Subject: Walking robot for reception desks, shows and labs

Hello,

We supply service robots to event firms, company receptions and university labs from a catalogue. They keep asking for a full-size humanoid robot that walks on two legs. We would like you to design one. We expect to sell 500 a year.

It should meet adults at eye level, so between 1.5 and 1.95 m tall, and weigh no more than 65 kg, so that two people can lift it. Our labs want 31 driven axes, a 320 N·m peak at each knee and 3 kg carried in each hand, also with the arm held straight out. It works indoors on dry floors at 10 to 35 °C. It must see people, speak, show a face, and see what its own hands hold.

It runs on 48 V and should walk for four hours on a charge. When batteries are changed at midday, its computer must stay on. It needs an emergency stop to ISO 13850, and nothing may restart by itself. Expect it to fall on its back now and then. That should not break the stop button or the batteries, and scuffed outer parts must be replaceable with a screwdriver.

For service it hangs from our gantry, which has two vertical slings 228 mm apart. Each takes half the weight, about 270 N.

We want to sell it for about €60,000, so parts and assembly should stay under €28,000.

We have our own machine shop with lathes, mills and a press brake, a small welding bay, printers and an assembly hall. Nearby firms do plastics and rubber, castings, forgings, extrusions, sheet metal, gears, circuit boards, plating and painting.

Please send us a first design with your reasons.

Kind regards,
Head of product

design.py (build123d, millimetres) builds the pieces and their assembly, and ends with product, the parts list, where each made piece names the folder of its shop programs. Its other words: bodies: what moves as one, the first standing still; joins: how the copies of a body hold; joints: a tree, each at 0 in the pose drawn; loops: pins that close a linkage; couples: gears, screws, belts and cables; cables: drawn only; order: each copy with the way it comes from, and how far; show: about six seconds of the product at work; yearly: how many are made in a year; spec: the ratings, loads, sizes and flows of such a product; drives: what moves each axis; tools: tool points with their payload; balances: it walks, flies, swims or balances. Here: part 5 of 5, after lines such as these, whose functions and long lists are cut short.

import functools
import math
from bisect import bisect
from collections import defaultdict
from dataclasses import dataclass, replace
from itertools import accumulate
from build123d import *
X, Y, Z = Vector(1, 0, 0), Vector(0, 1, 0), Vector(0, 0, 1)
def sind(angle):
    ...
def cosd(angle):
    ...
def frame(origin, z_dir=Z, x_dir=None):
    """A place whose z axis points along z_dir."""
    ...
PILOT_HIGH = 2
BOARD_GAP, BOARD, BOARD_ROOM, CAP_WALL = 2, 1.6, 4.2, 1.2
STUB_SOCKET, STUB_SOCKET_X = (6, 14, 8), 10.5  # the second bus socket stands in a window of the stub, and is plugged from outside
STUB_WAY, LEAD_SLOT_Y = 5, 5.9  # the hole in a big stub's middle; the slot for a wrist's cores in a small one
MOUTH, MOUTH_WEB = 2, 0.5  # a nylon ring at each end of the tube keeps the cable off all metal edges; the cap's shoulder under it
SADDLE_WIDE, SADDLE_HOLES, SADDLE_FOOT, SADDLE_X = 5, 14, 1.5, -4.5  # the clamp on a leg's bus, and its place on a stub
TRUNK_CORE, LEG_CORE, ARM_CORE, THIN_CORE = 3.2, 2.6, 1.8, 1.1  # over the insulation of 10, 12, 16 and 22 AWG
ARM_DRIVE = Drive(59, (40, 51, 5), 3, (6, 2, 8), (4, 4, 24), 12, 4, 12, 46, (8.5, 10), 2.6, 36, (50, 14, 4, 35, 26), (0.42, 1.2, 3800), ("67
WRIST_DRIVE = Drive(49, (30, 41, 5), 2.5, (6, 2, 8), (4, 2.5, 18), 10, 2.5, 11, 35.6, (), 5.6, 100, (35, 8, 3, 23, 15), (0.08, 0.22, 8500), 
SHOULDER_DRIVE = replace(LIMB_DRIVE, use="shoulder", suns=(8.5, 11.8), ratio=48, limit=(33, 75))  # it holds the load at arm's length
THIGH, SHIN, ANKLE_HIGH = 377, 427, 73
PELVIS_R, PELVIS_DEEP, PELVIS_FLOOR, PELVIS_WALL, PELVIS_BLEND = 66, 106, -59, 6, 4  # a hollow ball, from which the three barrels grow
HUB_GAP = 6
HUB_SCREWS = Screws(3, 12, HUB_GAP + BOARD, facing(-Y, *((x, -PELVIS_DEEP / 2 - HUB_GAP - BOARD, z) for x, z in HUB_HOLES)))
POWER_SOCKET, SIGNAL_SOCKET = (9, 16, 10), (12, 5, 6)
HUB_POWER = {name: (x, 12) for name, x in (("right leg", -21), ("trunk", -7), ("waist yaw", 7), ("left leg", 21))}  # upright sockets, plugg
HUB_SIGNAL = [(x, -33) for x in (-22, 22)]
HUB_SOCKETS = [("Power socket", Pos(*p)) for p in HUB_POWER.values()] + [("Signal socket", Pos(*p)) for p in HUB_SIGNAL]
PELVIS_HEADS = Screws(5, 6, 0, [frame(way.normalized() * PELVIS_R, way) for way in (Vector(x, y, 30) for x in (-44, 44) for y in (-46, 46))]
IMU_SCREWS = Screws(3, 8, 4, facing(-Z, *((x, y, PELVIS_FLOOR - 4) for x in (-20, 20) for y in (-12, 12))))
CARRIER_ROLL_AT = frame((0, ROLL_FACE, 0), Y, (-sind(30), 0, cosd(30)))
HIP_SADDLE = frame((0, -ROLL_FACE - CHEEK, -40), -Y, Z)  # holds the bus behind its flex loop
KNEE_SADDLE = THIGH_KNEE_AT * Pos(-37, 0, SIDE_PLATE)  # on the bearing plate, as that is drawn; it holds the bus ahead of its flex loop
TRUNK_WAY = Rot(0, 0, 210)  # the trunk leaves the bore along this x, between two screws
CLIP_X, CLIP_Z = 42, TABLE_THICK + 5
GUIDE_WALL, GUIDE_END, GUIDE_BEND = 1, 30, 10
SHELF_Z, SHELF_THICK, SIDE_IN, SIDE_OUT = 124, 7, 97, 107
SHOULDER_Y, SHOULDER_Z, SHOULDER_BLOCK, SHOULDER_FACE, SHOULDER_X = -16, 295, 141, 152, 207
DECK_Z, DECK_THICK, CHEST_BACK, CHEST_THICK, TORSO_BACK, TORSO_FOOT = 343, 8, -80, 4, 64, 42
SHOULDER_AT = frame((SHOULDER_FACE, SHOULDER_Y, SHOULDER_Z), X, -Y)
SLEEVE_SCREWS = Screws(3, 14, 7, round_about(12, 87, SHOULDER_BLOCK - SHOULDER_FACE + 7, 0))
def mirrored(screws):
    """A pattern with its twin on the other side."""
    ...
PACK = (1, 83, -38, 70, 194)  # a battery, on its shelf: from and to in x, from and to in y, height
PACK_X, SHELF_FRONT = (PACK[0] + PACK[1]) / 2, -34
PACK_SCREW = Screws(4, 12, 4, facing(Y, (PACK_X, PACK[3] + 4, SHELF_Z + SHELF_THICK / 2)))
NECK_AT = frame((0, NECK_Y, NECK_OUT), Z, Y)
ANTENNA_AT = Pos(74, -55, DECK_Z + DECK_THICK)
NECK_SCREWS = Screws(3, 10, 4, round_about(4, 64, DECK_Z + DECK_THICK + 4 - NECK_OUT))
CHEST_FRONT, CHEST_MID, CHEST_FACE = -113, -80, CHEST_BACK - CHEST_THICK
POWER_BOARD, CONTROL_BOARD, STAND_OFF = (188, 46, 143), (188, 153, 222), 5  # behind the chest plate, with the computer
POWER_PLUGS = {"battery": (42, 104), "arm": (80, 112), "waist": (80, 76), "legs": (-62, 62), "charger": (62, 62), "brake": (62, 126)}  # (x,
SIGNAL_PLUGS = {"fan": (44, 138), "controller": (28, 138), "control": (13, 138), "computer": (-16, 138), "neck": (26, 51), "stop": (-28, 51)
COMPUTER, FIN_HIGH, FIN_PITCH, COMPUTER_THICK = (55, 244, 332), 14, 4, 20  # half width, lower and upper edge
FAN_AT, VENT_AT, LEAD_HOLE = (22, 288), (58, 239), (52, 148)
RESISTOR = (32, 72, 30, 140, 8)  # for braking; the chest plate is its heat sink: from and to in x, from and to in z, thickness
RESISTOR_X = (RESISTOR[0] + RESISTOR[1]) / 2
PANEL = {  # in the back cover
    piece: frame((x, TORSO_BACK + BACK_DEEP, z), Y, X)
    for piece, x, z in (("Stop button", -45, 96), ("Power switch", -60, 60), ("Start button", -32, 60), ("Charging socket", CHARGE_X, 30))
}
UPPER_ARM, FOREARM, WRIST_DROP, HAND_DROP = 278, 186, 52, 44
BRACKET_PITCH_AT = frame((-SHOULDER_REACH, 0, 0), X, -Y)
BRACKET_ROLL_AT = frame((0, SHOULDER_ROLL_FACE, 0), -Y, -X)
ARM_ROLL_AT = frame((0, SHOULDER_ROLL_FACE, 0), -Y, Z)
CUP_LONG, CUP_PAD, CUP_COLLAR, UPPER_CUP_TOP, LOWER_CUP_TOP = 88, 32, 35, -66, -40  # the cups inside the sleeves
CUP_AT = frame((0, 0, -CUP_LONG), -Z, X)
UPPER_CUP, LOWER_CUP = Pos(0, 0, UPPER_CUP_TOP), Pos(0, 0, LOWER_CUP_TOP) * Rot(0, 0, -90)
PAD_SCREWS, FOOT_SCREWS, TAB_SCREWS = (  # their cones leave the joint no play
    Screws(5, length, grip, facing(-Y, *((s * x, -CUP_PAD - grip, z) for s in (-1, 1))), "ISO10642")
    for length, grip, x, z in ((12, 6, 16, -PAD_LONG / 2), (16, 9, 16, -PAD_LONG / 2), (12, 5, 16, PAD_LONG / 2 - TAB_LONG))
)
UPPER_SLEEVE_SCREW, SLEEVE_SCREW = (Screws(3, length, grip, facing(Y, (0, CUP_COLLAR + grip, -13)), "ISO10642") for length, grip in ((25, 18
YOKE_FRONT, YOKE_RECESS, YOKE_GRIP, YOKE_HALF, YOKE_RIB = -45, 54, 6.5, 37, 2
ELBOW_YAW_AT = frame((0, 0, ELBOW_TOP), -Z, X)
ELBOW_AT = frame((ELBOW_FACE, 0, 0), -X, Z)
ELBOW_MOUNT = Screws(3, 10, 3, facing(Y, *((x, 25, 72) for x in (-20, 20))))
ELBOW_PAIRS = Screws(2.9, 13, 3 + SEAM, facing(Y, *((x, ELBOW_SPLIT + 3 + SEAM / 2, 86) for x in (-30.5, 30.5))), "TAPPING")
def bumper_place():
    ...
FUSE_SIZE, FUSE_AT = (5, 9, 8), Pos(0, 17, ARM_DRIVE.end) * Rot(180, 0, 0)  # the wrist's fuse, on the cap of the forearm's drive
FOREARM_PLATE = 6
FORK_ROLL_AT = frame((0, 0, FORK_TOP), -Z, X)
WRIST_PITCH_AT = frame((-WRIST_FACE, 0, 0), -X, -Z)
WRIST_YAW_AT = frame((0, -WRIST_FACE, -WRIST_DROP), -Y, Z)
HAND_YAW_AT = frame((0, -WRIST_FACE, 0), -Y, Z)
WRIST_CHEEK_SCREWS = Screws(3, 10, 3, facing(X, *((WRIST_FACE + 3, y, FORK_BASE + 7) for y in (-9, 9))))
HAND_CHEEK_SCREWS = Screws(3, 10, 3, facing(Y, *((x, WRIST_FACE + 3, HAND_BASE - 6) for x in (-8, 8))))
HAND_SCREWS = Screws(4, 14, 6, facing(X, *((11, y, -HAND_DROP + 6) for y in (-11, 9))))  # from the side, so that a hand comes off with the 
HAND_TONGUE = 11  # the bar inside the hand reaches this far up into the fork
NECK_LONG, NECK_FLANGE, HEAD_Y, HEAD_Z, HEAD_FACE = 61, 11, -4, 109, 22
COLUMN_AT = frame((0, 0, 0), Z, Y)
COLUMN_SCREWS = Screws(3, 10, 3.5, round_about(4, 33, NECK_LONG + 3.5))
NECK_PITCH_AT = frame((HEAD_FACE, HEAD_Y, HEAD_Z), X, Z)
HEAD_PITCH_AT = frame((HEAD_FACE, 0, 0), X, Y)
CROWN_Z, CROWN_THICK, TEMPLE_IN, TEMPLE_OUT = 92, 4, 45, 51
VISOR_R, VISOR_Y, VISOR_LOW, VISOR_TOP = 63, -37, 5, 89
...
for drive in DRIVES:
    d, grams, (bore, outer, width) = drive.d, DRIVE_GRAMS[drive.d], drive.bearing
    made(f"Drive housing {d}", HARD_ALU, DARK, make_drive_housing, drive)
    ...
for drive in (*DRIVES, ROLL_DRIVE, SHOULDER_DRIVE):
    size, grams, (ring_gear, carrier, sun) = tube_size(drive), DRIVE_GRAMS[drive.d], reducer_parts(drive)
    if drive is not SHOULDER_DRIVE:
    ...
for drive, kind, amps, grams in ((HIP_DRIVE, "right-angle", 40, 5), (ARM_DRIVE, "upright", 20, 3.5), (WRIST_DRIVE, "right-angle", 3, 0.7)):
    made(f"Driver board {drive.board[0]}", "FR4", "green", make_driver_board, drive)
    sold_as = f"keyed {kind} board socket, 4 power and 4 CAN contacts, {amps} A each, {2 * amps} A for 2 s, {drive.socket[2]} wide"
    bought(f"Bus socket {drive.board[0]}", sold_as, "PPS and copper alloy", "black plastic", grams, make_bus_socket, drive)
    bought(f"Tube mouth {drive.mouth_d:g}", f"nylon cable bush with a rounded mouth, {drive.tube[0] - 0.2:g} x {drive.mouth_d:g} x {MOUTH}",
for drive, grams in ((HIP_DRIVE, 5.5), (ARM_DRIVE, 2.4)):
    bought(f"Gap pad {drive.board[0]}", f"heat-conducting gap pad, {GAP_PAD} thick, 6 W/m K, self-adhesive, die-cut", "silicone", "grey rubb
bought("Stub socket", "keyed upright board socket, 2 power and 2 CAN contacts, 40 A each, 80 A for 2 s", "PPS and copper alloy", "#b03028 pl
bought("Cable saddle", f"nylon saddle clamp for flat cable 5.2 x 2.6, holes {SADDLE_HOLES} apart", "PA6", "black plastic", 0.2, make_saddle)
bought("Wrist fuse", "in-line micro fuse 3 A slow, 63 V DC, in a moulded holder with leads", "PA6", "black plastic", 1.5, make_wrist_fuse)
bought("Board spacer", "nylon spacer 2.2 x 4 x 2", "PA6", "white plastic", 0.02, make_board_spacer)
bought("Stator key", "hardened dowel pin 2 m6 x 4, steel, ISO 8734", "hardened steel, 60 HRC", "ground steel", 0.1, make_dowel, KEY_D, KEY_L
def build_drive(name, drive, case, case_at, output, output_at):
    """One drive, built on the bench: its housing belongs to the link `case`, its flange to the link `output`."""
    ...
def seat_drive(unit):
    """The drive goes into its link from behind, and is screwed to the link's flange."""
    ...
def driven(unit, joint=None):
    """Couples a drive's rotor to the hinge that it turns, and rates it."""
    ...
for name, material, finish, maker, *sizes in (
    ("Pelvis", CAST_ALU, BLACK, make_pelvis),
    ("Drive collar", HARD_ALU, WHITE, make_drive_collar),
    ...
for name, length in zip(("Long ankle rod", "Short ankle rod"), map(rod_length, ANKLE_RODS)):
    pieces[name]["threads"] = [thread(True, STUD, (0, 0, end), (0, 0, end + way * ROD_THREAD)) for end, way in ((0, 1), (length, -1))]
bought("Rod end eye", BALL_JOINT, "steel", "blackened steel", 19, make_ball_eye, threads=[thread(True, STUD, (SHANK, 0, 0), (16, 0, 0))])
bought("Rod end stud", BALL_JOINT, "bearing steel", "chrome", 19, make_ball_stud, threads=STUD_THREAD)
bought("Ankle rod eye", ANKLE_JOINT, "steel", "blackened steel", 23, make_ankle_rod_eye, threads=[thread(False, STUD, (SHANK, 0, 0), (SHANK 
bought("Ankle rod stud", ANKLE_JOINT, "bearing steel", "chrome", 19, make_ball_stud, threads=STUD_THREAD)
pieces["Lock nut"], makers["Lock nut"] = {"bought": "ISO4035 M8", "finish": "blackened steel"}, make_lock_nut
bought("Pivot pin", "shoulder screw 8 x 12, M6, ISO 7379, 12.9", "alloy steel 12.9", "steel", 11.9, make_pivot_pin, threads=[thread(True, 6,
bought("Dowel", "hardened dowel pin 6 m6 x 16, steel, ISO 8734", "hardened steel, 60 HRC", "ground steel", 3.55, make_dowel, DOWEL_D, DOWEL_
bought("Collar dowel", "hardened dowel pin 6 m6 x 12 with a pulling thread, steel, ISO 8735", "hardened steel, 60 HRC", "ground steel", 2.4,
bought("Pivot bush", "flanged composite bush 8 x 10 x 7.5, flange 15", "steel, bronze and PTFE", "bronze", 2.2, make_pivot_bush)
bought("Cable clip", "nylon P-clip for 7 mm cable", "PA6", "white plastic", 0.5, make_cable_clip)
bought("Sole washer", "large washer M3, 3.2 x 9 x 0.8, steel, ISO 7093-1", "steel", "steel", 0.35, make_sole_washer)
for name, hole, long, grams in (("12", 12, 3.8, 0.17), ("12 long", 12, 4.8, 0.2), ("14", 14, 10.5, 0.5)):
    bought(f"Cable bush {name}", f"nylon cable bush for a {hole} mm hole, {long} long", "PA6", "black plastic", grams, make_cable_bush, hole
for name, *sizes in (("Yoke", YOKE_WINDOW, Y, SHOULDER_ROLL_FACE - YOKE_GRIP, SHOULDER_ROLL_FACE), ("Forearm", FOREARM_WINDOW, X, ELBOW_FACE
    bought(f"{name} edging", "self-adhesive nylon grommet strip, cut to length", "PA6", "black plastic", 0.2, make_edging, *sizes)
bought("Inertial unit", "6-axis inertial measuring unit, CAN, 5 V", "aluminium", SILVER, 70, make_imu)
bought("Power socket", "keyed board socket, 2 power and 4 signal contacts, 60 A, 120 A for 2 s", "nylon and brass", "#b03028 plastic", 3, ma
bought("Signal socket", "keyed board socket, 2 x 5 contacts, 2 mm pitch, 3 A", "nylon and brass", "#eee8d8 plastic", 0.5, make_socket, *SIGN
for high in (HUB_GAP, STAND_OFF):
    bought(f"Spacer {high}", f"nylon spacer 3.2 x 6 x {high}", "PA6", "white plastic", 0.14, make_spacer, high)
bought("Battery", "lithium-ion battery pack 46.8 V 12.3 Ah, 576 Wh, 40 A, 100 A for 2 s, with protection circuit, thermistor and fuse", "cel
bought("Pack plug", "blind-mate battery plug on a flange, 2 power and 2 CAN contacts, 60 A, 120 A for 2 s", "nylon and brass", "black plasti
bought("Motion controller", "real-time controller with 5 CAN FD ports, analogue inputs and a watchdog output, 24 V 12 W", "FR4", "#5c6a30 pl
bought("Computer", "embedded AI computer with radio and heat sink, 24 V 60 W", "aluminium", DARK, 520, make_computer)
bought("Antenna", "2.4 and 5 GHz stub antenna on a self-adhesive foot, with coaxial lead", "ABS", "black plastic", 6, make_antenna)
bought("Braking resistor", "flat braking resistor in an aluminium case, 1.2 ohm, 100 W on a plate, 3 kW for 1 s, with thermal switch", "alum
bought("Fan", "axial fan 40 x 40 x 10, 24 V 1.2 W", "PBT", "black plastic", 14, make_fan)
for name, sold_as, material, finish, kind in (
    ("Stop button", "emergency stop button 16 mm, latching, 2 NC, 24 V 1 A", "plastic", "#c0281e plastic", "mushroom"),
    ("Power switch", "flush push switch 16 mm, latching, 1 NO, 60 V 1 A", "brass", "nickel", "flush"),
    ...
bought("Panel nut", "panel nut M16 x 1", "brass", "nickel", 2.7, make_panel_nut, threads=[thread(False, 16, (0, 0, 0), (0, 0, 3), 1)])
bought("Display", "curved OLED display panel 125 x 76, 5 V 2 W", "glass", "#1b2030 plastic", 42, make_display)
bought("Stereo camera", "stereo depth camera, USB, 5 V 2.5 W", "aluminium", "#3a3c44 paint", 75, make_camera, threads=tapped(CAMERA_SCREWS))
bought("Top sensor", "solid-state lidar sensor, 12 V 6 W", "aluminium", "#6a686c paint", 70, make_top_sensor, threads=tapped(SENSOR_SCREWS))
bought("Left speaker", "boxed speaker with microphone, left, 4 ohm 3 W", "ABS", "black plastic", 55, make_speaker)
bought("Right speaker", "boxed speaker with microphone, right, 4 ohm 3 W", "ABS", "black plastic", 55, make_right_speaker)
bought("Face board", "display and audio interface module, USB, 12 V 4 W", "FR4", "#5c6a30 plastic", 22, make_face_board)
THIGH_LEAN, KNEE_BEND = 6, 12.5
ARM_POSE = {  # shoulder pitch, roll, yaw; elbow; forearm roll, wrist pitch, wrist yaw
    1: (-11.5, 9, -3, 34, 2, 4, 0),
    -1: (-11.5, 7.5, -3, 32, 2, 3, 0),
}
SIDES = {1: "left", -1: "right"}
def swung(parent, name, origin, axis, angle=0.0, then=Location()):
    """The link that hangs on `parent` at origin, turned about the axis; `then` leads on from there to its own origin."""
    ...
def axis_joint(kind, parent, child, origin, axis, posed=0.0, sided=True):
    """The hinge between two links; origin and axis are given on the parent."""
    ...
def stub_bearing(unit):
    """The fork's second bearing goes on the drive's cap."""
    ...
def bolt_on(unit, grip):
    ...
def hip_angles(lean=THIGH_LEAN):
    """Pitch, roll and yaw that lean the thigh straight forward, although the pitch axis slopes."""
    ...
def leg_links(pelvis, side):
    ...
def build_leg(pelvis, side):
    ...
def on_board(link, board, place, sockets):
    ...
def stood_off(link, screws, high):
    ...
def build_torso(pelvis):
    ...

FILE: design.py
def build_arm(torso, side):
    base, s = Link(torso.name, torso.place, side), SIDES[side]
    pitch, roll, yaw, bend, twist, nod, wave = ARM_POSE[side]
    bracket = swung(base, f"{s} shoulder", (SHOULDER_X, SHOULDER_Y, SHOULDER_Z), -X, pitch)
    upper = swung(bracket, f"{s} upper arm", (0, 0, 0), -Y, roll)
    elbow = swung(upper, f"{s} elbow link", (0, 0, -UPPER_ARM), Z, yaw)
    fore = swung(elbow, f"{s} forearm", (0, 0, 0), -X, bend)
    fork = swung(fore, f"{s} wrist fork", (0, 0, -FOREARM), Z, twist)
    wrist = swung(fork, f"{s} wrist", (0, 0, 0), -X, nod)
    hand = swung(wrist, f"{s} hand", (0, 0, -WRIST_DROP), -Y, wave)
    chain = (
        ("shoulder pitch", SHOULDER_DRIVE, base, SHOULDER_AT, bracket, BRACKET_PITCH_AT, False, -X, pitch),
        ("shoulder roll", SHOULDER_DRIVE, bracket, BRACKET_ROLL_AT, upper, ARM_ROLL_AT, False, -Y, roll),
        ("upper arm yaw", ARM_DRIVE, upper, UPPER_CUP * CUP_AT, elbow, ELBOW_YAW_AT, False, Z, yaw),
        ("elbow", ARM_DRIVE, elbow, ELBOW_AT, fore, ELBOW_AT, False, -X, bend),
        ("forearm roll", ARM_DRIVE, fore, LOWER_CUP * CUP_AT, fork, FORK_ROLL_AT, False, Z, twist),
        ("wrist pitch", WRIST_DRIVE, wrist, WRIST_PITCH_AT, fork, WRIST_PITCH_AT, True, -X, nod),
        ("wrist yaw", WRIST_DRIVE, wrist, WRIST_YAW_AT, hand, HAND_YAW_AT, False, -Y, wave),
    )
    for kind, drive, case, case_at, output, output_at, reverse, axis, posed in chain:
        unit = build_drive(f"{s} {kind}", drive, case, case_at, output, output_at)
        axis_joint(kind, *((output, case, output_at.position) if reverse else (case, output, case_at.position)), axis, posed)
        driven(unit)
    pitch_unit, roll_unit, yaw_unit, elbow_unit, twist_unit, nod_unit, wave_unit = (units[f"{s} {row[0]}"] for row in chain)

    start_group()
    put("Shoulder sleeve", base, at=SHOULDER_AT)
    seat_drive(pitch_unit)
    step([end_group(f"{s} shoulder sleeve")], base.way(X), 70)
    fasten(base, SLEEVE_SCREWS.moved(SHOULDER_AT))
    step([copy_of("Shoulder bracket", bracket.name, bracket.place * Rot(0, 90 - 90 * side, 0))], bracket.way(X), 8)
    bolt_on(pitch_unit, 7)
    seat_drive(roll_unit)
    yoke = put("Shoulder yoke", upper, -Y, 8)
    joins.append([put("Yoke edging", upper, -Y, 22), yoke, "glue"])
    bolt_on(roll_unit, YOKE_GRIP)

    start_group()
    put("Upper arm cup", upper, at=UPPER_CUP * Rot(0, 0, 90 - 90 * side))
    seat_drive(yaw_unit)
    step([end_group(f"{s} upper arm cup")], upper.way(Y), 10)
    for screws in (FOOT_SCREWS, TAB_SCREWS):
        fasten(upper, screws.moved(UPPER_CUP))
    put(f"{s.title()} upper arm sleeve", upper, -Z, 110)
    fasten(upper, UPPER_SLEEVE_SCREW.moved(UPPER_CUP))
    bone = put(f"{s.title()} elbow bracket", elbow, -Z, 8)
    bolt_on(yaw_unit, 7)
    joins.append([put("Cable bush 12 long", elbow, -Z, 8, ELBOW_YAW_AT * Pos(0, 0, 7)), bone, "glue"])
    seat_drive(elbow_unit)
    put("Elbow back shell", elbow, Y, 60)
    fasten(elbow, ELBOW_MOUNT)
    shell = put("Elbow front shell", elbow, -Y, 60)
    fasten(elbow, ELBOW_PAIRS)
    joins.append([put("Elbow bumper", elbow, Plane(bumper_place()).z_dir, 5, bumper_place()), shell, "glue"])

    start_group()
    step([copy_of("Arm cup", fore.name, fore.place * Pos(0, 0, LOWER_CUP_TOP) * Rot(0, 0, -90 * side))])
    seat_drive(twist_unit)
    joins.append([put("Wrist fuse", fore, Z, 40, twist_unit["case_at"] * FUSE_AT), twist_unit["cap"], "glue"])
    plate = put("Forearm plate", fore, -X, 8, Location())
    joins.append([put("Forearm edging", fore, -X, 8, Location()), plate, "glue"])
    joins.append([put("Cable bush 12", fore, -X, 8, ELBOW_AT * Pos(0, 0, FOREARM_PLATE)), plate, "glue"])
    fasten(fore, PAD_SCREWS.moved(LOWER_CUP))
    put("Forearm sleeve", fore, -Z, 100, Location())
    fasten(fore, SLEEVE_SCREW.moved(LOWER_CUP))
    put("Wrist fork", fork, -Z, 8, Location())
    bolt_on(twist_unit, 7)

    start_group()
    put(f"{s.title()} wrist carrier", wrist)
    seat_drive(nod_unit)
    seat_drive(wave_unit)
    bearings = [stub_bearing(unit) for unit in (nod_unit, wave_unit)]
    start_group()
    core = put("Hand core", hand)
    joins.append([put(f"{s.title()} hand", hand), core, "overmould"])
    benches[-1][-1]["in_place"] = "poured"
    moulded = end_group(f"{s} moulded hand")
    start_group()
    put("Hand fork", hand)
    step([moulded], hand.way(-Z), HAND_TONGUE + 5)
    fasten(Link(hand.name, hand.place), HAND_SCREWS)  # the fork is the same piece on both sides, so its screws aren't mirrored
    step([end_group(f"{s} hand")], hand.way(-Y), 70)
    bolt_on(wave_unit, 3.5)
    joins.append([bearings[1], put("Hand cheek", hand, Y, 8), "press"])
    fasten(hand, HAND_CHEEK_SCREWS)
    step([end_group(f"{s} wrist")], fork.way(X), 70)
    bolt_on(nod_unit, 3.5)
    cheek = put("Wrist cheek", fork, X, 8, Location())
    fasten(fork, WRIST_CHEEK_SCREWS)
    joins.extend([[bearings[0], cheek, "press"], [put("Wrist edging", fork, X, 8, Location()), cheek, "glue"]])
    step([end_group(f"{s} forearm")], fore.way(-X), 8)
    bolt_on(elbow_unit, 3)
    return base, bracket, upper, elbow, fore, fork, wrist, hand


def build_head(torso):
    neck = swung(torso, "neck", NECK_AT.position, Z)
    head = swung(neck, "head", (0, HEAD_Y, HEAD_Z), X)
    yaw_unit = build_drive("neck yaw", WRIST_DRIVE, torso, NECK_AT, neck, COLUMN_AT)
    pitch_unit = build_drive("neck pitch", WRIST_DRIVE, head, HEAD_PITCH_AT, neck, NECK_PITCH_AT)
    axis_joint("neck yaw", torso, neck, NECK_AT.position, Z, sided=False)
    axis_joint("neck pitch", neck, head, (0, HEAD_Y, HEAD_Z), X, sided=False)
    driven(yaw_unit)
    driven(pitch_unit)
    start_group()
    put("Neck cup", torso, at=NECK_AT)
    seat_drive(yaw_unit)
    step([end_group("neck cup")], Z, 15)
    fasten(torso, NECK_SCREWS.moved(NECK_AT))
    put("Neck column", neck, Z, 8)
    bolt_on(yaw_unit, 5)
    put("Neck bracket", neck, Z, 8)
    fasten(neck, COLUMN_SCREWS)
    start_group()
    put("Head frame", head)
    seat_drive(pitch_unit)
    step([end_group("head frame")], -X, 8)
    bolt_on(pitch_unit, 3.5)
    put("Crown plate", head, Z, 8)
    fasten(head, CROWN_SCREWS)
    for side, s in SIDES.items():
        half = Link(head.name, head.place, side)
        put(f"{s.title()} temple plate", half, X, 12)
        fasten(half, TEMPLE_SCREWS)
        put(f"{s.title()} speaker", half, X, 8)
        fasten(half, EAR_SCREWS)
    start_group()
    visor = put("Visor", head)
    joins.append([put("Display", head, -Y, 40), visor, "glue"])
    put("Stereo camera", head, Plane(CAMERA_AT).y_dir * -1, 25)
    fasten(head, CAMERA_SCREWS)
    step([end_group("face")], -Y, 60)
    fasten(head, mirrored(VISOR_SCREWS))
    start_group()
    put("Sensor stand", head)
    put("Top sensor", head, Z, 5)
    fasten(head, SENSOR_SCREWS)
    step([end_group("top sensor")], Z, 10)
    fasten(head, STAND_SCREWS)
    stood_off(head, FACE_SCREWS, STAND_OFF)
    put("Face board", head, Z, 8)
    fasten(head, FACE_SCREWS)
    return neck, head


PELVIS_HIGH = ANKLE_HIGH - leg_links(Link("pelvis", Location()), 1)[-1].place.position.Z
pelvis = Link("pelvis", Pos(0, 0, PELVIS_HIGH))
put("Pelvis", pelvis)
put("Inertial unit", pelvis, -Z, 10)
fasten(pelvis, IMU_SCREWS)
fasten(pelvis, PELVIS_HEADS)
legs = {side: build_leg(pelvis, side) for side in SIDES}
put("Plug guard", pelvis, -Y, 10)
stood_off(pelvis, replace(HUB_SCREWS, places=HUB_SCREWS.places[2:]), HUB_GAP)
HUB_PLACE = frame((0, -PELVIS_DEEP / 2 - HUB_GAP, 0), -Y, X)
on_board(pelvis, put("Hub board", pelvis, -Y, 10, HUB_PLACE), HUB_PLACE, HUB_SOCKETS)
fasten(pelvis, HUB_SCREWS)
turntable, torso = build_torso(pelvis)
arms = {side: build_arm(torso, side) for side in SIDES}
neck, head = build_head(torso)
for side in SIDES:
    step([copy_of("Battery", torso.name, torso.place * Pos((side - 1) * PACK_X, 0, 0))], Y, 120)
fasten(torso, mirrored(PACK_SCREW))


# ---------------------------------------------------------------- cables
# They lie open at waist, neck, hips, shoulders and elbows
# A bus is two thin-wall ETFE cores with its CAN pair in the groove between them. The thick cores of legs and trunk lie loose, side by side, and are drawn without that pair
# A cable's plugs are clipped on after it is threaded; plugs and ties aren't drawn
# A bus that runs through a hollow shaft lies loose in the nylon mouths and is tied only beside its plugs, so the joint's twist spreads over its whole length
# Points that each cable passes between its plugs and the hollow shafts, in the frame of the link that it lies on.

WAYS = {
    "hip pitch": [(22, -69, 27), (17, -51, 32), (11, -32, 32), (15, -20, 28)],
    "leg": [(16, -68, 28), (11, -53, 31), (2, -34, 22), (0, -14, 10), (6, -2, 0)],
    "hip carrier": [(-48, -2, 37), (-35, -14, 44), (-30, -21, 44), (-24, -27, 40)],
    "hip yoke": [(3, -43, -52), (12, -34, -58), (26, -18, -59), (33, -9, -66)],
    "hip yaw": [(2, 1, -71), (11, 2, -61), (22, 2, -60), (31, 3, -65)],
    "thigh": [(-49, 0, -329), (-44, -2, -314), (-30, -5, -295), (-24, -10, -268), (-14, -14, -218), (-4, -6, -176)],
    "shin": [(-30, -3, -59), (-19, -7, -71), (-7, -12, -77), (14, -23, -84), (28, -40, -100), (25, -53, -139)],
    "ankle": [(20, -53, -151), (19, -57, -165), (21, -47, -187), (9, -43, -192.5), (-17, -43, -194), (-18, -52, -220), (-22, -49, -231)],
    "waist yaw": [(3, -71.5, 26), (-1, -62.5, 33), (0, -32, 29), (2, -1, 37), (1, 11, 35), (0, 29, 36)],
    "trunk": [(-10, -11, 24), (-15, -25, 23), (-7, -45, 32), (-7, -68.5, 30)],
    "waist loop": [(-80, -20, 6), (-101, -22, 10)],
    "chest entry": [(-112, -30, -13), (-105, -37, 12)],
    "inertial unit": [(20, -76.5, -41), (12, -70, -61), (3, -48, -69)],
    "battery": [(42, -46, 113)],
    "legs": [(-65, -46, 56)],
    "shoulder pitch": [(78, -50, 121), (79, -48, 171), (79, -56, 248), (81, -53, 283), (90, -51, 293)],
    "arm": [(84, -44, 125), (89, -43, 171), (90, -43, 213), (87, -23, 258)],
    "shoulder": [(-44, 3, -3), (-40, 13, -12), (-44, 29, -23), (-42, 42, -20), (-38, 49, -8), (-35, 43, 4)],
    "shoulder roll": [(-30, 42, -5), (-17, 48, -3), (-4, 41, -1)],
    "upper arm": [(0, -43, -5), (-1, -52, -21), (-1, -49, -36), (0, -36, -47), (1, -23, -53), (7, -13, -62), (14, -8, -76)],
    "upper cup": [(20, 8, -75), (16, 6, -67), (8, 2, -64), (0, -2, -68), (-5, -2, -79)],
    "elbow link": [(2, 0, 107), (7, 2, 76), (12, 3, 60), (21, -1, 39), (28, 1, 28)],
    "elbow": [(32, -23, 15), (37, -30, 4), (42, -21, -9), (40, -6, -8)],
    "forearm": [(-44, 0, -5), (-47, 0, -22), (-41, 0, -32), (-29, -1, -37), (-12, -8, -41), (2, -14, -51)],
    "fuse": [(-12, -9, -53)],
    "lower cup": [(-1, 3, -61), (-5, 11, -60), (-12, 14, -64), (-16, 10, -65.5)],
    "wrist fork": [(37, 0, 5), (37, -1, 17), (28, -1, 26), (10, 0, 31), (3, 0, 37)],
    "wrist": [(21, 5, -24), (20, 13, -26), (13, 20, -26), (5, 21, -27.5)],
    "neck supply": [(28, -55, 62), (56, -50, 130), (62, -50, 200), (62, -44, 300), (45, -38, 330), (14, -10, 333), (3, 2, 342)],
    "neck yaw": [(5, 5, 336), (2, -4, 329), (-1, -12, 333)],
    "neck": [(0, 0, 40), (-3, 6, 66), (-12, 20, 88), (-20, 22, 103)],
    "deck": [(29, -44, 338), (26, -21, 337), (24, 17, 335), (17, 34, 359)],
    "neck bow": [(-7, 45, 378), (-14, 40, 398)],
    "neck loop": [(3, 37, 23), (22, 26, 43), (37, 23, 58), (51, 22, 79)],
    "head entry": [(51, 26, -20), (36, 26, 4), (25, 20, 40), (27, 8, 79), (28, 4, 93)],
    "lidar": [(18, -4, 116)],
    "display": [(-26, -16, 102), (-18, -28, 90), (-4, -67, 48)],
    "camera": [(21, -14, 102), (22, -26, 81), (37, -41, 11), (52, -58, -9), (50, -67, -14)],
    "speaker": [(36, 4, 94), (36, 11, 60), (43, 17, 43)],
    "antenna": [(72, -55, 333)],
    "controller": [(32, -55, 142), (46, -54, 156)],
    "control": [(17, -55, 142), (28, -54, 156)],
    "computer": [(-18, -54, 150), (-29, -55, 200)],
    "network": [(-49, -54, 169), (-45, -55, 209)],
    "fan": [(46, -61, 143), (49, -70, 150), (49, -88, 151), (40, -90, 190)],
    "brake": [(61, -55, 130), (60, -52, 139), (59, -57, 148), (57, -69, 151), (53, -88, 144), (52, -96, 132)],
    "panel": [(-11, -55, 57), (-2, -33, 88), (-3, 18, 96), (-9, 48, 74), (-19, 56, 63)],
    "stop": [(-24, -55, 57), (-9, -36, 88), (-8, 18, 100), (-32, 42, 92)],
    "charger": [(64, -53, 56), (74, -36, 36), (81, -12, 29), (79, 14, 29), (56, 34, 30)],
}
ARM_BUS, THIN, SIGNAL, LEAD = 3.8, 2.5, 3, 1.5  # over the sleeved cores of 16 and 22 AWG; a ten-core lead; a USB lead
RED, BLACK_CABLE = "#b03028 rubber", "black rubber"


def tie(link, place, way):
    """A point of a cable with its heading; place and way are given on the link."""
    return [(link.name, link.point(place), link.way(way))]


def via(link, name):
    return [(link.name, link.point(point), None) for point in WAYS[name]]


def backward(stops):
    return [(body, point, -way) for body, point, way in stops[::-1]]


def on_drive(name, *stops):
    """Points (on the output or not, place, heading) in a drive's own frame."""
    unit = units[name]
    at = unit["case_at"]
    return [tie(unit["case"], (at * Pos(place)).position, (at * Pos(way)).position - at.position)[0] if not turning else (unit["output"].name, *on_drive(name, (False, place, way))[0][1:]) for turning, place, way in stops]


def plug(name, side=0, straight=False, aside=False):
    """Leaves a drive's bus socket backward, if straight outward, or if aside along the cap; the cable that comes and the one that goes on each have one side of the plug."""
    drive = units[name]["drive"]
    inner, outer, wide, high = drive.socket
    if drive.upright:
        x, z = (inner + outer) / 2, drive.board_back - high + (-2 if straight or aside else 1)
    else:
        x, z = outer + (0 if straight else 3 if drive.big else 2), drive.board_back - high / 2
    return on_drive(name, (False, (x, side * wide / 4, z), X if straight else side * Y if aside else -Z))


def hollow(name):
    """Through a drive's cable tube, from the mouth in the cap to the mouth in the output; it lies loose in both."""
    drive = units[name]["drive"]
    return on_drive(name, (False, (0, 0, drive.mouth_end + MOUTH), Z), (True, (0, 0, PILOT_HIGH - MOUTH / 2), Z))


def flex_loop(name, radius, sense, rise):
    """From the socket in a stub through the saddle on its tip, and three quarters of a turn round the axis: the loop winds and unwinds like a clock spring."""
    drive = units[name]["drive"]
    level, held = drive.stub_tip - LEG_CORE / 2, SADDLE_X - SADDLE_WIDE / 2
    mouth, curl = drive.board_back - STUB_SOCKET[2] + 1.3, (radius**2 - held**2) / (2 * radius)
    stops = [(False, (STUB_SOCKET_X, 0, mouth), -Z), (False, (STUB_SOCKET_X + level - mouth, 0, level), -X), (False, (held, 0, level), -X)]
    stops += [(False, (held - curl * sind(a), sense * curl * (cosd(a) - 1), level - rise * a / 120), (-cosd(a), -sense * sind(a), 0)) for a in (45, 90)]
    start = math.degrees(math.atan2(-sense * curl, held))
    for k in range(7):
        angle = start + sense * 45 * k
        stops.append((k > 3, (radius * cosd(angle), radius * sind(angle), level - rise), (-sense * sind(angle), sense * cosd(angle), 0)))
    return on_drive(name, *stops)


def under_saddle(link, at):
    """Outward from the hub, through a saddle whose x points toward it."""
    return [tie(link, (at * Pos(x, 0, LEG_CORE / 2)).position, -Plane(at).x_dir)[0] for x in (SADDLE_WIDE / 2 + 5, -SADDLE_WIDE / 2)]


def under_cap(name):
    """A wrist's cores leave the bus plug, pass beside its socket, and go out through a slot in the stub; they are potted there and on the cap's floor."""
    drive = units[name]["drive"]
    (inner, outer, wide, _), floor = drive.socket, drive.end + CAP_WALL + 0.7
    beside, bend = wide / 2 + THIN_CORE + 0.5, 4.2
    corner = [(False, (outer + 3 - bend + bend * cosd(a), beside - bend + bend * sind(a), floor), (-sind(a), cosd(a), 0)) for a in (0, 45, 90)]
    rise = [(False, (-1.2, LEAD_SLOT_Y, z), -Z) for z in (floor - 3.6, drive.stub_tip)]
    return on_drive(name, *corner, (False, (inner, beside, floor), -X), (False, (2.4, LEAD_SLOT_Y, floor), -X), *rise)


def fuse_lead(name, out):
    """Down into the top of the wrist's fuse, or out of its side."""
    at = FUSE_AT * (Pos(-FUSE_SIZE[1] / 2, 0, FUSE_SIZE[2] / 2) if out else Pos(1.5, 0, FUSE_SIZE[2]))
    return on_drive(name, (False, at.position, -X if out else Z))


def headed(runs):
    """The stops of all runs, each with its heading."""
    stops = [stop for run in runs for stop in run]
    return [(body, point, (way or (point - stops[k - 1][1]).normalized() + (stops[k + 1][1] - point).normalized()).normalized()) for k, (body, point, way) in enumerate(stops)]


def cable(d, *runs, finish=BLACK_CABLE):
    cables.append({"d": d, "finish": finish, "through": [[body, xyz(point), xyz(way)] for body, point, way in headed(runs)]})


def twin(core, across, *runs, plus=BLACK_CABLE):
    """Two cores side by side, which start `across` from each other."""
    stops = []
    for body, point, way in headed(runs):
        across = (across - way * across.dot(way)).normalized()
        stops.append((body, point, way, across * core / 2))
    for sign, finish in ((1, plus), (-1, BLACK_CABLE)):
        cable(core, [(body, point + aside * sign, way) for body, point, way, aside in stops], finish=finish)


def hub_plug(link, name, across=0):
    """Upward, by an angled plug."""
    x, z = HUB_POWER[name]
    return tie(link, (x + across, HUB_PLACE.position.Y - BOARD - POWER_SOCKET[2] - 2, z), Z)


def board_plug(link, name, across=0):
    (x, z), high = (POWER_PLUGS[name], POWER_SOCKET[2]) if name in POWER_PLUGS else (SIGNAL_PLUGS[name], SIGNAL_SOCKET[2])
    return tie(link, (x + across, CHEST_BACK + STAND_OFF + BOARD + high - 1, z), Y)


def controller_plug(x):
    return tie(torso, (x, CHEST_BACK + STAND_OFF + 9, 161), Y)


def panel_tabs(piece, way=Y):
    return tie(torso, PANEL[piece].position - Y * (20 if way == Y else 21.2), way)

for side, s in SIDES.items():
    base, carrier, yoke, thigh, shin = legs[side]
    twin(LEG_CORE, X, hub_plug(base, "left leg", 2.7), via(base, "hip pitch"), backward(plug(f"{s} hip pitch")), plus=RED)
    twin(LEG_CORE, X, hub_plug(base, "left leg", -2.7), via(base, "leg"), hollow(f"{s} hip pitch"), via(carrier, "hip carrier"), backward(plug(f"{s} hip roll", 0, True)))
    twin(LEG_CORE, carrier.way(Plane(CARRIER_ROLL_AT).y_dir), flex_loop(f"{s} hip roll", 21, -1, 3.6), under_saddle(yoke, HIP_SADDLE), via(yoke, "hip yoke"), backward(plug(f"{s} hip yaw", 1)))
    twin(LEG_CORE, shin.way(Y), flex_loop(f"{s} knee", 21, -1, 1.6), under_saddle(thigh, Rot(0, 0, 180) * KNEE_SADDLE), via(thigh, "thigh"), backward(hollow(f"{s} hip yaw")), via(yoke, "hip yaw"), backward(plug(f"{s} hip yaw", -1)))
    twin(LEG_CORE, Y, plug(f"{s} knee", 0, True), via(shin, "shin"), backward(plug(f"{s} upper ankle crank", -1, True)))
    twin(LEG_CORE, Z, plug(f"{s} upper ankle crank", 1, True), via(shin, "ankle"), backward(plug(f"{s} lower ankle crank", 0, True)))
    base, bracket, upper, elbow, fore, fork, wrist, hand = arms[side]
    twin(TRUNK_CORE, X, tie(base, (PACK_X, PACK[2] - 4, SHELF_Z), -Z), via(base, "battery"), backward(board_plug(base, "battery")), plus=RED)
    cable(ARM_BUS, board_plug(base, "waist"), backward(plug(f"{s} waist crank", 0, True)))
    cable(ARM_BUS, board_plug(base, "arm", -2), via(base, "shoulder pitch"), backward(plug(f"{s} shoulder pitch")))
    cable(ARM_BUS, board_plug(base, "arm", 2), via(base, "arm"), tie(base, (PACK[1] + 2, SHOULDER_Y, SHOULDER_Z - 11), Z), hollow(f"{s} shoulder pitch"), via(bracket, "shoulder"), backward(plug(f"{s} shoulder roll", -1)))
    cable(ARM_BUS, plug(f"{s} shoulder roll", 1), via(bracket, "shoulder roll"), hollow(f"{s} shoulder roll"), via(upper, "upper arm"), backward(plug(f"{s} upper arm yaw", 1)))
    cable(ARM_BUS, plug(f"{s} upper arm yaw", -1), via(upper, "upper cup"), hollow(f"{s} upper arm yaw"), via(elbow, "elbow link"), backward(plug(f"{s} elbow", 1, True)))
    cable(ARM_BUS, plug(f"{s} elbow", -1, aside=True), via(elbow, "elbow"), hollow(f"{s} elbow"), via(fore, "forearm"), backward(plug(f"{s} forearm roll", -1)))
    twin(ARM_CORE, fore.way(1, 1, 0), plug(f"{s} forearm roll", 1), via(fore, "fuse"), fuse_lead(f"{s} forearm roll", False), plus=RED)
    twin(THIN_CORE, wrist.way(Z), under_cap(f"{s} wrist pitch"), via(fork, "wrist fork"), backward(hollow(f"{s} forearm roll")), via(fore, "lower cup"), backward(fuse_lead(f"{s} forearm roll", True)))
    twin(THIN_CORE, Y, plug(f"{s} wrist pitch", -1, True), via(wrist, "wrist"), backward(plug(f"{s} wrist yaw", 0, True)))
    twin(1, X, board_plug(base, "fan"), via(base, "fan"), tie(base, (FAN_AT[0], CHEST_FACE - 5, FAN_AT[1] - 20), Z), plus=RED)
    half = Link(head.name, head.place, side)
    twin(1, Y, tie(half, (36, 4, CROWN_Z + CROWN_THICK + STAND_OFF), -Z), via(half, "speaker"), tie(half, (TEMPLE_OUT, 18, 40), X), plus=RED)
twin(LEG_CORE, X, hub_plug(pelvis, "waist yaw"), via(pelvis, "waist yaw"), backward(plug("waist yaw")), plus=RED)
CLIP, ALONG_TRUNK = (TRUNK_WAY * Pos(CLIP_X, 0, CLIP_Z)).position, Plane(TRUNK_WAY).x_dir
IN_GUIDE = [tie(turntable, ALONG_TRUNK * x + Z * (GUIDE_BEND + 1), -ALONG_TRUNK)[0] for x in (GUIDE_END - 4, GUIDE_BEND)]
twin(TRUNK_CORE, Plane(TRUNK_WAY).y_dir, tie(turntable, CLIP, -ALONG_TRUNK), IN_GUIDE, backward(hollow("waist yaw")), via(pelvis, "trunk"), backward(hub_plug(pelvis, "trunk")), plus=RED)
SLEEVE_END = tie(torso, (-76, -36, 36), (5, -1, 5))
cable(7, tie(turntable, CLIP, ALONG_TRUNK), tie(turntable, CLIP + ALONG_TRUNK * 4, ALONG_TRUNK), via(turntable, "waist loop"), via(torso, "chest entry"), SLEEVE_END)  # the same cores, in their sleeve
twin(TRUNK_CORE, X, SLEEVE_END, via(torso, "legs"), backward(board_plug(torso, "legs")), plus=RED)
cable(THIN, tie(pelvis, (HUB_SIGNAL[1][0], HUB_PLACE.position.Y - BOARD - 5, HUB_SIGNAL[1][1]), -Y), via(pelvis, "inertial unit"), tie(pelvis, (0, -32, PELVIS_FLOOR - 11), Y))
cable(THIN, board_plug(torso, "neck"), via(torso, "neck supply"), backward(plug("neck yaw", 1)))
cable(THIN, plug("neck yaw", -1), via(torso, "neck yaw"), hollow("neck yaw"), via(neck, "neck"), backward(plug("neck pitch", 0, True)))
FACE_TOP, COMPUTER_Y = CROWN_Z + CROWN_THICK + STAND_OFF + 5, CHEST_BACK + FIN_HIGH + COMPUTER_THICK / 2
cable(4, tie(torso, (30, COMPUTER_Y, COMPUTER[2]), (0, 0.9, 0.4)), via(torso, "deck"), via(torso, "neck bow"), via(neck, "neck loop"), via(head, "head entry"), tie(head, (28, 3, FACE_TOP - 5), Z))
cable(LEAD, tie(head, (28, -5, FACE_TOP), Z), via(head, "lidar"), tie(head, (10, -14, 116), -Y))
cable(LEAD, tie(head, (-28, -8, FACE_TOP - 2), -Y), via(head, "display"), tie(head, (0, VISOR_Y - VISOR_R + 2, 43), -Y))
cable(LEAD, tie(head, (21, -8, FACE_TOP - 2), -Y), via(head, "camera"), tie(head, (43, -70, -15), -X))
cable(LEAD, tie(torso, ANTENNA_AT.position, -Z), via(torso, "antenna"), tie(torso, (COMPUTER[0], COMPUTER_Y, COMPUTER[2] - 10), -X))
cable(SIGNAL, board_plug(torso, "controller"), via(torso, "controller"), backward(controller_plug(50)))
cable(SIGNAL, board_plug(torso, "control"), via(torso, "control"), backward(controller_plug(32)))
cable(SIGNAL, board_plug(torso, "computer"), via(torso, "computer"), tie(torso, (-30, COMPUTER_Y, COMPUTER[1]), Z))
cable(SIGNAL, controller_plug(-50), via(torso, "network"), tie(torso, (-45, COMPUTER_Y, COMPUTER[1]), Z))
cable(THIN, board_plug(torso, "stop"), via(torso, "stop"), panel_tabs("Stop button"))
cable(THIN, board_plug(torso, "panel"), via(torso, "panel"), panel_tabs("Start button", -X))
cable(LEAD, panel_tabs("Start button", -X), panel_tabs("Power switch", -X))
cable(ARM_BUS, board_plug(torso, "charger"), via(torso, "charger"), panel_tabs("Charging socket"))
twin(LEG_CORE, X, board_plug(torso, "brake"), via(torso, "brake"), tie(torso, (RESISTOR_X, CHEST_FACE - RESISTOR[4], RESISTOR[3] - 20), Y - Z))




def leg_pose(s, lift=0, bend=0, roll=0):
    """The thigh swings straight forward and the knee bends, with the sole kept level."""
    hip = [round(a - b, 1) for a, b in zip(hip_angles(THIGH_LEAN + lift), hip_angles())]
    return dict(zip((f"{s} {axis}" for axis in ("hip pitch", "hip roll", "hip yaw", "knee", "ankle pitch", "ankle roll")), (*hip, bend, lift - bend, roll)))


def arm_pose(s, *angles):
    axes = ("shoulder pitch", "shoulder roll", "upper arm yaw", "elbow", "forearm roll", "wrist pitch", "wrist yaw")
    return {f"{s} {axis}": angle for axis, angle in zip(axes, (*angles, *[0] * 7))}


def trunk_pose(yaw=0, roll=0, pitch=0, look=0, nod=0):
    return {"waist yaw": yaw, "waist roll": roll, "waist pitch": pitch, "neck yaw": look, "neck pitch": nod}


show = [
    {"move": leg_pose("left", 50, 75, 6) | arm_pose("left", -15, 8, 0, 15) | arm_pose("right", 45, 8, 0, 45) | trunk_pose(12, -4, 0, -12), "seconds": 1},
    {"move": leg_pose("left") | leg_pose("right", 50, 75, 6) | arm_pose("left", 45, 8, 0, 45) | arm_pose("right", -15, 8, 0, 15) | trunk_pose(-12, 4, 0, 12), "seconds": 1.1},
    {"move": leg_pose("right") | arm_pose("left", 0, 5) | arm_pose("right", 85, 35, 30, 55, 70, 0, 25) | trunk_pose(10, 0, 0, 25, -8), "seconds": 1.1},
    {"move": arm_pose("right", 85, 35, -20, 55, 70, 20, -25), "seconds": 0.5},
    {"move": arm_pose("right", 85, 35, 30, 55, 70, 0, 25), "seconds": 0.5},
    {"move": arm_pose("left", 40, 8, 15, 40, 60, -20, 10) | arm_pose("right", 40, 8, 15, 40, 60, -20, 10) | trunk_pose(0, 0, 18, 0, 15), "seconds": 1},
    {"move": arm_pose("left") | arm_pose("right") | trunk_pose(), "seconds": 1},
]

if __name__ == "__main__":
    assembly = Compound(children=[
        *copies("Drive housing 110"),  # Drive housing 110
        *copies("Rotor shaft 110"),  # Rotor shaft 110
        *copies("End shield 110"),  # End shield 110
        *copies("Dowel 5x12"),  # Dowel 5x12
        *copies("Output bearing 110 outer ring"),  # Output bearing 110 outer ring
        *copies("Output bearing 110 inner ring"),  # Output bearing 110 inner ring
        *copies("Motor 110 stator"),  # Motor 110 stator
        *copies("Motor 110 rotor"),  # Motor 110 rotor
        *copies("Motor encoder ring 110"),  # Motor encoder ring 110
        *copies("Drive housing 93"),  # Drive housing 93
        *copies("Rotor shaft 93"),  # Rotor shaft 93
        *copies("End shield 93"),  # End shield 93
        *copies("Drive cap 93"),  # Drive cap 93
        *copies("Dowel 4x10"),  # Dowel 4x10
        *copies("Output bearing 93 outer ring"),  # Output bearing 93 outer ring
        *copies("Output bearing 93 inner ring"),  # Output bearing 93 inner ring
        *copies("Motor 93 stator"),  # Motor 93 stator
        *copies("Motor 93 rotor"),  # Motor 93 rotor
        *copies("Motor encoder ring 93"),  # Motor encoder ring 93
        *copies("Drive housing 78"),  # Drive housing 78
        *copies("Rotor shaft 78"),  # Rotor shaft 78
        *copies("End shield 78"),  # End shield 78
        *copies("Drive cap 78"),  # Drive cap 78
        *copies("Dowel 3x8"),  # Dowel 3x8
        *copies("Output bearing 78 outer ring"),  # Output bearing 78 outer ring
        *copies("Output bearing 78 inner ring"),  # Output bearing 78 inner ring
        *copies("Motor 78 stator"),  # Motor 78 stator
        *copies("Motor 78 rotor"),  # Motor 78 rotor
        *copies("Motor encoder ring 78"),  # Motor encoder ring 78
        *copies("Drive housing 59"),  # Drive housing 59
        *copies("Rotor shaft 59"),  # Rotor shaft 59
        *copies("End shield 59"),  # End shield 59
        *copies("Drive cap 59"),  # Drive cap 59
        *copies("Dowel 2x8"),  # Dowel 2x8
        *copies("Output bearing 59 outer ring"),  # Output bearing 59 outer ring
        *copies("Output bearing 59 inner ring"),  # Output bearing 59 inner ring
        *copies("Motor 59 stator"),  # Motor 59 stator
        *copies("Motor 59 rotor"),  # Motor 59 rotor
        *copies("Motor encoder ring 59"),  # Motor encoder ring 59
        *copies("Drive housing 49"),  # Drive housing 49
        *copies("Rotor shaft 49"),  # Rotor shaft 49
        *copies("End shield 49"),  # End shield 49
        *copies("Output bearing 49 outer ring"),  # Output bearing 49 outer ring
        *copies("Output bearing 49 inner ring"),  # Output bearing 49 inner ring
        *copies("Motor 49 stator"),  # Motor 49 stator
        *copies("Motor 49 rotor"),  # Motor 49 rotor
        *copies("Motor encoder ring 49"),  # Motor encoder ring 49
        *copies("Output flange 110"),  # Output flange 110
        *copies("Cable tube 110"),  # Cable tube 110
        *copies("Output encoder ring 110"),  # Output encoder ring 110
        *copies("Stub cap 110"),  # Stub cap 110
        *copies("Reducer 110 ring gear"),  # Reducer 110 ring gear
        *copies("Reducer 110 planet carrier"),  # Reducer 110 planet carrier
        *copies("Reducer 110 sun gear"),  # Reducer 110 sun gear
        *copies("Output flange 93"),  # Output flange 93
        *copies("Cable tube 93"),  # Cable tube 93
        *copies("Output encoder ring 93"),  # Output encoder ring 93
        *copies("Reducer 93 ring gear"),  # Reducer 93 ring gear
        *copies("Reducer 93 planet carrier"),  # Reducer 93 planet carrier
        *copies("Reducer 93 sun gear"),  # Reducer 93 sun gear
        *copies("Output flange 78"),  # Output flange 78
        *copies("Cable tube 78"),  # Cable tube 78
        *copies("Output encoder ring 78"),  # Output encoder ring 78
        *copies("Reducer 78 ring gear"),  # Reducer 78 ring gear
        *copies("Reducer 78 planet carrier"),  # Reducer 78 planet carrier
        *copies("Reducer 78 sun gear"),  # Reducer 78 sun gear
        *copies("Output flange 59"),  # Output flange 59
        *copies("Cable tube 59"),  # Cable tube 59
        *copies("Output encoder ring 59"),  # Output encoder ring 59
        *copies("Reducer 59 ring gear"),  # Reducer 59 ring gear
        *copies("Reducer 59 planet carrier"),  # Reducer 59 planet carrier
        *copies("Reducer 59 sun gear"),  # Reducer 59 sun gear
        *copies("Output flange 49"),  # Output flange 49
        *copies("Cable tube 49"),  # Cable tube 49
        *copies("Output encoder ring 49"),  # Output encoder ring 49
        *copies("Stub cap 49"),  # Stub cap 49
        *copies("Reducer 49 ring gear"),  # Reducer 49 ring gear
        *copies("Reducer 49 flexspline"),  # Reducer 49 flexspline
        *copies("Reducer 49 wave generator"),  # Reducer 49 wave generator
        *copies("Output flange 93 roll"),  # Output flange 93 roll
        *copies("Cable tube 93 roll"),  # Cable tube 93 roll
        *copies("Output encoder ring 93 roll"),  # Output encoder ring 93 roll
        *copies("Stub cap 93"),  # Stub cap 93
        *copies("Reducer 93 roll ring gear"),  # Reducer 93 roll ring gear
        *copies("Reducer 93 roll planet carrier"),  # Reducer 93 roll planet carrier
        *copies("Reducer 93 roll sun gear"),  # Reducer 93 roll sun gear
        *copies("Reducer 78 shoulder ring gear"),  # Reducer 78 shoulder ring gear
        *copies("Reducer 78 shoulder planet carrier"),  # Reducer 78 shoulder planet carrier
        *copies("Reducer 78 shoulder sun gear"),  # Reducer 78 shoulder sun gear
        *copies("Driver board 66"),  # Driver board 66
        *copies("Bus socket 66"),  # Bus socket 66
        *copies("Tube mouth 11.5"),  # Tube mouth 11.5
        *copies("Driver board 46"),  # Driver board 46
        *copies("Bus socket 46"),  # Bus socket 46
        *copies("Tube mouth 8"),  # Tube mouth 8
        *copies("Driver board 38"),  # Driver board 38
        *copies("Bus socket 38"),  # Bus socket 38
        *copies("Tube mouth 6.5"),  # Tube mouth 6.5
        *copies("Gap pad 66"),  # Gap pad 66
        *copies("Gap pad 46"),  # Gap pad 46
        *copies("Stub socket"),  # Stub socket
        *copies("Cable saddle"),  # Cable saddle
        *copies("Wrist fuse"),  # Wrist fuse
        *copies("Board spacer"),  # Board spacer
        *copies("Stator key"),  # Stator key
        *copies("Pelvis"),  # Pelvis
        *copies("Drive collar"),  # Drive collar
        *copies("Plug guard"),  # Plug guard
        *copies("Hub board"),  # Hub board
        *copies("Left hip carrier"),  # Left hip carrier
        *copies("Right hip carrier"),  # Right hip carrier
        *copies("Left hip hood"),  # Left hip hood
        *copies("Right hip hood"),  # Right hip hood
        *copies("Hip bearing cheek"),  # Hip bearing cheek
        *copies("Hip output cheek"),  # Hip output cheek
        *copies("Yaw cup"),  # Yaw cup
        *copies("Yoke cover"),  # Yoke cover
        *copies("Thigh block"),  # Thigh block
        *copies("Thigh bridge"),  # Thigh bridge
        *copies("Thigh output plate"),  # Thigh output plate
        *copies("Thigh bearing plate"),  # Thigh bearing plate
        *copies("Thigh front shell"),  # Thigh front shell
        *copies("Thigh back shell"),  # Thigh back shell
        *copies("Left shin frame"),  # Left shin frame
        *copies("Right shin frame"),  # Right shin frame
        *copies("Shin front shell"),  # Shin front shell
        *copies("Left calf shell"),  # Left calf shell
        *copies("Right calf shell"),  # Right calf shell
        *copies("Ankle crank"),  # Ankle crank
        *copies("Waist crank"),  # Waist crank
        *copies("Long ankle rod"),  # Long ankle rod
        *copies("Short ankle rod"),  # Short ankle rod
        *copies("Waist rod"),  # Waist rod
        *copies("Cross"),  # Cross
        *copies("Foot plate"),  # Foot plate
        *copies("Shoe"),  # Shoe
        *copies("Sole"),  # Sole
        *copies("Turntable"),  # Turntable
        *copies("Trunk guide"),  # Trunk guide
        *copies("Waist cheek"),  # Waist cheek
        *copies("Shelf"),  # Shelf
        *copies("Pack rail"),  # Pack rail
        *copies("Left torso side"),  # Left torso side
        *copies("Right torso side"),  # Right torso side
        *copies("Deck"),  # Deck
        *copies("Hoist lug"),  # Hoist lug
        *copies("Shoulder sleeve"),  # Shoulder sleeve
        *copies("Chest plate"),  # Chest plate
        *copies("Power board"),  # Power board
        *copies("Chest cover"),  # Chest cover
        *copies("Chest hatch"),  # Chest hatch
        *copies("Back cover"),  # Back cover
        *copies("Shoulder bracket"),  # Shoulder bracket
        *copies("Shoulder yoke"),  # Shoulder yoke
        *copies("Arm cup"),  # Arm cup
        *copies("Upper arm cup"),  # Upper arm cup
        *copies("Left upper arm sleeve"),  # Left upper arm sleeve
        *copies("Right upper arm sleeve"),  # Right upper arm sleeve
        *copies("Left elbow bracket"),  # Left elbow bracket
        *copies("Right elbow bracket"),  # Right elbow bracket
        *copies("Elbow front shell"),  # Elbow front shell
        *copies("Elbow back shell"),  # Elbow back shell
        *copies("Elbow bumper"),  # Elbow bumper
        *copies("Forearm plate"),  # Forearm plate
        *copies("Forearm sleeve"),  # Forearm sleeve
        *copies("Wrist fork"),  # Wrist fork
        *copies("Wrist cheek"),  # Wrist cheek
        *copies("Left wrist carrier"),  # Left wrist carrier
        *copies("Right wrist carrier"),  # Right wrist carrier
        *copies("Hand fork"),  # Hand fork
        *copies("Hand cheek"),  # Hand cheek
        *copies("Hand core"),  # Hand core
        *copies("Left hand"),  # Left hand
        *copies("Right hand"),  # Right hand
        *copies("Neck cup"),  # Neck cup
        *copies("Neck column"),  # Neck column
        *copies("Neck bracket"),  # Neck bracket
        *copies("Head frame"),  # Head frame
        *copies("Crown plate"),  # Crown plate
        *copies("Left temple plate"),  # Left temple plate
        *copies("Right temple plate"),  # Right temple plate
        *copies("Sensor stand"),  # Sensor stand
        *copies("Visor"),  # Visor
        *copies("Rod end eye"),  # Rod end eye
        *copies("Rod end stud"),  # Rod end stud
        *copies("Ankle rod eye"),  # Ankle rod eye
        *copies("Ankle rod stud"),  # Ankle rod stud
        *copies("Lock nut"),  # Lock nut
        *copies("Pivot pin"),  # Pivot pin
        *copies("Dowel"),  # Dowel
        *copies("Collar dowel"),  # Collar dowel
        *copies("Pivot bush"),  # Pivot bush
        *copies("Cable clip"),  # Cable clip
        *copies("Sole washer"),  # Sole washer
        *copies("Cable bush 12"),  # Cable bush 12
        *copies("Cable bush 12 long"),  # Cable bush 12 long
        *copies("Cable bush 14"),  # Cable bush 14
        *copies("Yoke edging"),  # Yoke edging
        *copies("Forearm edging"),  # Forearm edging
        *copies("Wrist edging"),  # Wrist edging
        *copies("Inertial unit"),  # Inertial unit
        *copies("Power socket"),  # Power socket
        *copies("Signal socket"),  # Signal socket
        *copies("Spacer 6"),  # Spacer 6
        *copies("Spacer 5"),  # Spacer 5
        *copies("Battery"),  # Battery
        *copies("Pack plug"),  # Pack plug
        *copies("Motion controller"),  # Motion controller
        *copies("Computer"),  # Computer
        *copies("Antenna"),  # Antenna
        *copies("Braking resistor"),  # Braking resistor
        *copies("Fan"),  # Fan
        *copies("Stop button"),  # Stop button
        *copies("Power switch"),  # Power switch
        *copies("Start button"),  # Start button
        *copies("Charging socket"),  # Charging socket
        *copies("Panel nut"),  # Panel nut
        *copies("Display"),  # Display
        *copies("Stereo camera"),  # Stereo camera
        *copies("Top sensor"),  # Top sensor
        *copies("Left speaker"),  # Left speaker
        *copies("Right speaker"),  # Right speaker
        *copies("Face board"),  # Face board
        *copies("Cap screw M3x8"),  # Cap screw M3x8
        *copies("Cap screw M5x6"),  # Cap screw M5x6
        *copies("Bearing 6703 inner ring"),  # Bearing 6703 inner ring
        *copies("Bearing 6703 outer ring"),  # Bearing 6703 outer ring
        *copies("Cap screw M2x6"),  # Cap screw M2x6
        *copies("Bearing 6700 inner ring"),  # Bearing 6700 inner ring
        *copies("Bearing 6700 outer ring"),  # Bearing 6700 outer ring
        *copies("Cap screw M2x8"),  # Cap screw M2x8
        *copies("Bearing MR85 inner ring"),  # Bearing MR85 inner ring
        *copies("Bearing MR85 outer ring"),  # Bearing MR85 outer ring
        *copies("Bearing MR117 inner ring"),  # Bearing MR117 inner ring
        *copies("Bearing MR117 outer ring"),  # Bearing MR117 outer ring
        *copies("Bearing 6702 inner ring"),  # Bearing 6702 inner ring
        *copies("Bearing 6702 outer ring"),  # Bearing 6702 outer ring
        *copies("Tapping screw 2.9x13"),  # Tapping screw 2.9x13
        *copies("Countersunk screw M5x14"),  # Countersunk screw M5x14
        *copies("Bearing 6807 inner ring"),  # Bearing 6807 inner ring
        *copies("Bearing 6807 outer ring"),  # Bearing 6807 outer ring
        *copies("Countersunk screw M3x10"),  # Countersunk screw M3x10
        *copies("Cap screw M4x10"),  # Cap screw M4x10
        *copies("Cap screw M3x10"),  # Cap screw M3x10
        *copies("Countersunk screw M4x12"),  # Countersunk screw M4x12
        *copies("Cap screw M5x16"),  # Cap screw M5x16
        *copies("Button screw M3x6"),  # Button screw M3x6
        *copies("Button screw M3x8"),  # Button screw M3x8
        *copies("Cap screw M3x6"),  # Cap screw M3x6
        *copies("Cap screw M5x20"),  # Cap screw M5x20
        *copies("Cap screw M5x12"),  # Cap screw M5x12
        *copies("Cap screw M6x16"),  # Cap screw M6x16
        *copies("Cap screw M2.5x8"),  # Cap screw M2.5x8
        *copies("Countersunk screw M4x20"),  # Countersunk screw M4x20
        *copies("Cap screw M3x12"),  # Cap screw M3x12
        *copies("Cap screw M3x20"),  # Cap screw M3x20
        *copies("Cap screw M4x20"),  # Cap screw M4x20
        *copies("Cap screw M4x12"),  # Cap screw M4x12
        *copies("Cap screw M3x14"),  # Cap screw M3x14
        *copies("Cap screw M3x16"),  # Cap screw M3x16
        *copies("Cap screw M3x30"),  # Cap screw M3x30
        *copies("Bearing 6701 inner ring"),  # Bearing 6701 inner ring
        *copies("Bearing 6701 outer ring"),  # Bearing 6701 outer ring
        *copies("Cap screw M2.5x6"),  # Cap screw M2.5x6
        *copies("Bearing MR128 inner ring"),  # Bearing MR128 inner ring
        *copies("Bearing MR128 outer ring"),  # Bearing MR128 outer ring
        *copies("Cap screw M1.6x6"),  # Cap screw M1.6x6
        *copies("Cap screw M4x14"),  # Cap screw M4x14
        *copies("Countersunk screw M2x8"),  # Countersunk screw M2x8
        *copies("Countersunk screw M5x16"),  # Countersunk screw M5x16
        *copies("Countersunk screw M5x12"),  # Countersunk screw M5x12
        *copies("Countersunk screw M3x25"),  # Countersunk screw M3x25
        *copies("Cap screw M2.5x10"),  # Cap screw M2.5x10
        *copies("Countersunk screw M3x16"),  # Countersunk screw M3x16
    ])  # fmt: skip

product = {
    "name": "Full-size humanoid robot, 31 axes",
    "yearly": 500,
    "pieces": {name: piece for name, piece in pieces.items() if places[name]},
    "bodies": bodies,
    "joins": joins,  # in the drives and on the dowels, "glue" is retaining compound
    "joints": joints,
    "loops": loops,
    "couples": couples,
    "drives": drives,
    # Rails
    #   Packs, 48 V (39 to 54.6), 80 A, 200 A for 2 s: two packs in parallel, each with fuse, switches and thermistor -> pack plugs -> 10 AWG -> power board.
    #   Logic, 24 V, 5 A: step-down on the power board, enabled by the power switch (cable "panel"): computer 60 W, motion controller 12 W, two fans, stop chain.
    #   It lies behind a 4 A fuse, with damping capacitors and clamps.
    #   Drives, 48 V, 60 A, 120 A for 2 s: from the packs through two banks of MOSFETs in series. A resistor with its own switch and fuse charges this rail
    #   before the second bank closes. The motion controller shares that current out among the drives, as their peaks would add up to more.
    #   Stop chain, 24 V, which lights both banks' drivers: through the braking resistor's thermal switch, the controller's watchdog (cable "control"), one contact of the stop
    #   button at each end (cable "stop") and the start button (cable "panel"), which a small relay then bridges. After a stop, a fault or a change of packs the drives
    #   stay off until it is pressed again. The controller reads the chain and both banks, and bars a start if one has shorted.
    #   Braking: a chopper on the power board holds the drives' rail under 56.4 V, with 47 A into the resistor on the chest plate (cable "brake").
    #   Head, 12 V and 5 V, 2 A: from the computer, with its data, by the neck loop to the face board; from there one lead each to display,
    #   stereo camera, lidar and both speakers.
    #   5 V, 1 A: step-down on the hub board, for the inertial unit (cable "inertial unit").
    #   Charger, 54.6 V, 8 A: socket in the back cover -> 10 A fuse and three 8 A diodes side by side on the power board -> packs.
    # Drives. Each motor's three phases and its thermistor are soldered to the driver board in its own cap; that board carries both encoders' sensors,
    # and turns the current down when winding or switches grow hot. There are no brakes.
    # A bus carries 48 V and a CAN FD pair from plug to plug, through the hollow shafts. The motion controller is the master of all five; each has 120 ohms
    # on the power board and at its last drive.
    #   Trunk (70 A fuse, 10 AWG, 53 A running): power board -> waist loop -> hub board -> both legs, and waist yaw (15 A fuse) on the left leg's bus.
    #   Each leg (40 A fuse, 12 AWG, 25 A running, 80 A for 2 s): hip pitch -> hip roll -> hip yaw -> knee -> upper and lower ankle drive.
    #   Each arm (20 A fuse, 16 AWG): power board -> shoulder pitch -> shoulder roll -> upper arm yaw -> elbow -> forearm roll -> (3 A fuse, 22 AWG) wrist pitch -> wrist yaw.
    #   Body: power board -> each waist crank drive (20 A fuse, 16 AWG); -> neck yaw -> neck pitch (3 A fuse, 22 AWG); -> both packs' monitors.
    #   Driver board 66 (sizes 78, 93, 110): 25 A, 75 A peak. Board 46 (size 59): 4 A, 12 A peak. Board 38 (size 49): 1.5 A, 4.5 A peak.
    "cables": cables,
    "tools": [{"on": f"{s.title()} hand-1", "at": xyz(arms[side][-1].point(-15, 0, -100)), "payload_kg": 3} for side, s in SIDES.items()],
    "balances": True,
    "order": order,  # the cables are threaded as each joint is closed, which isn't listed
    "show": show,
    "spec": {
        "grams": 55000,
        "size": [None, None, 1730],
        "volts": 48,
        "run_hours": 4,
        "loads": [{"joint": "left knee", "newton_metres": 320}, *({"on": f"Hoist lug-{n}", "newtons": 270, "way": [0, 0, 1]} for n in (1, 2))],
    },
}
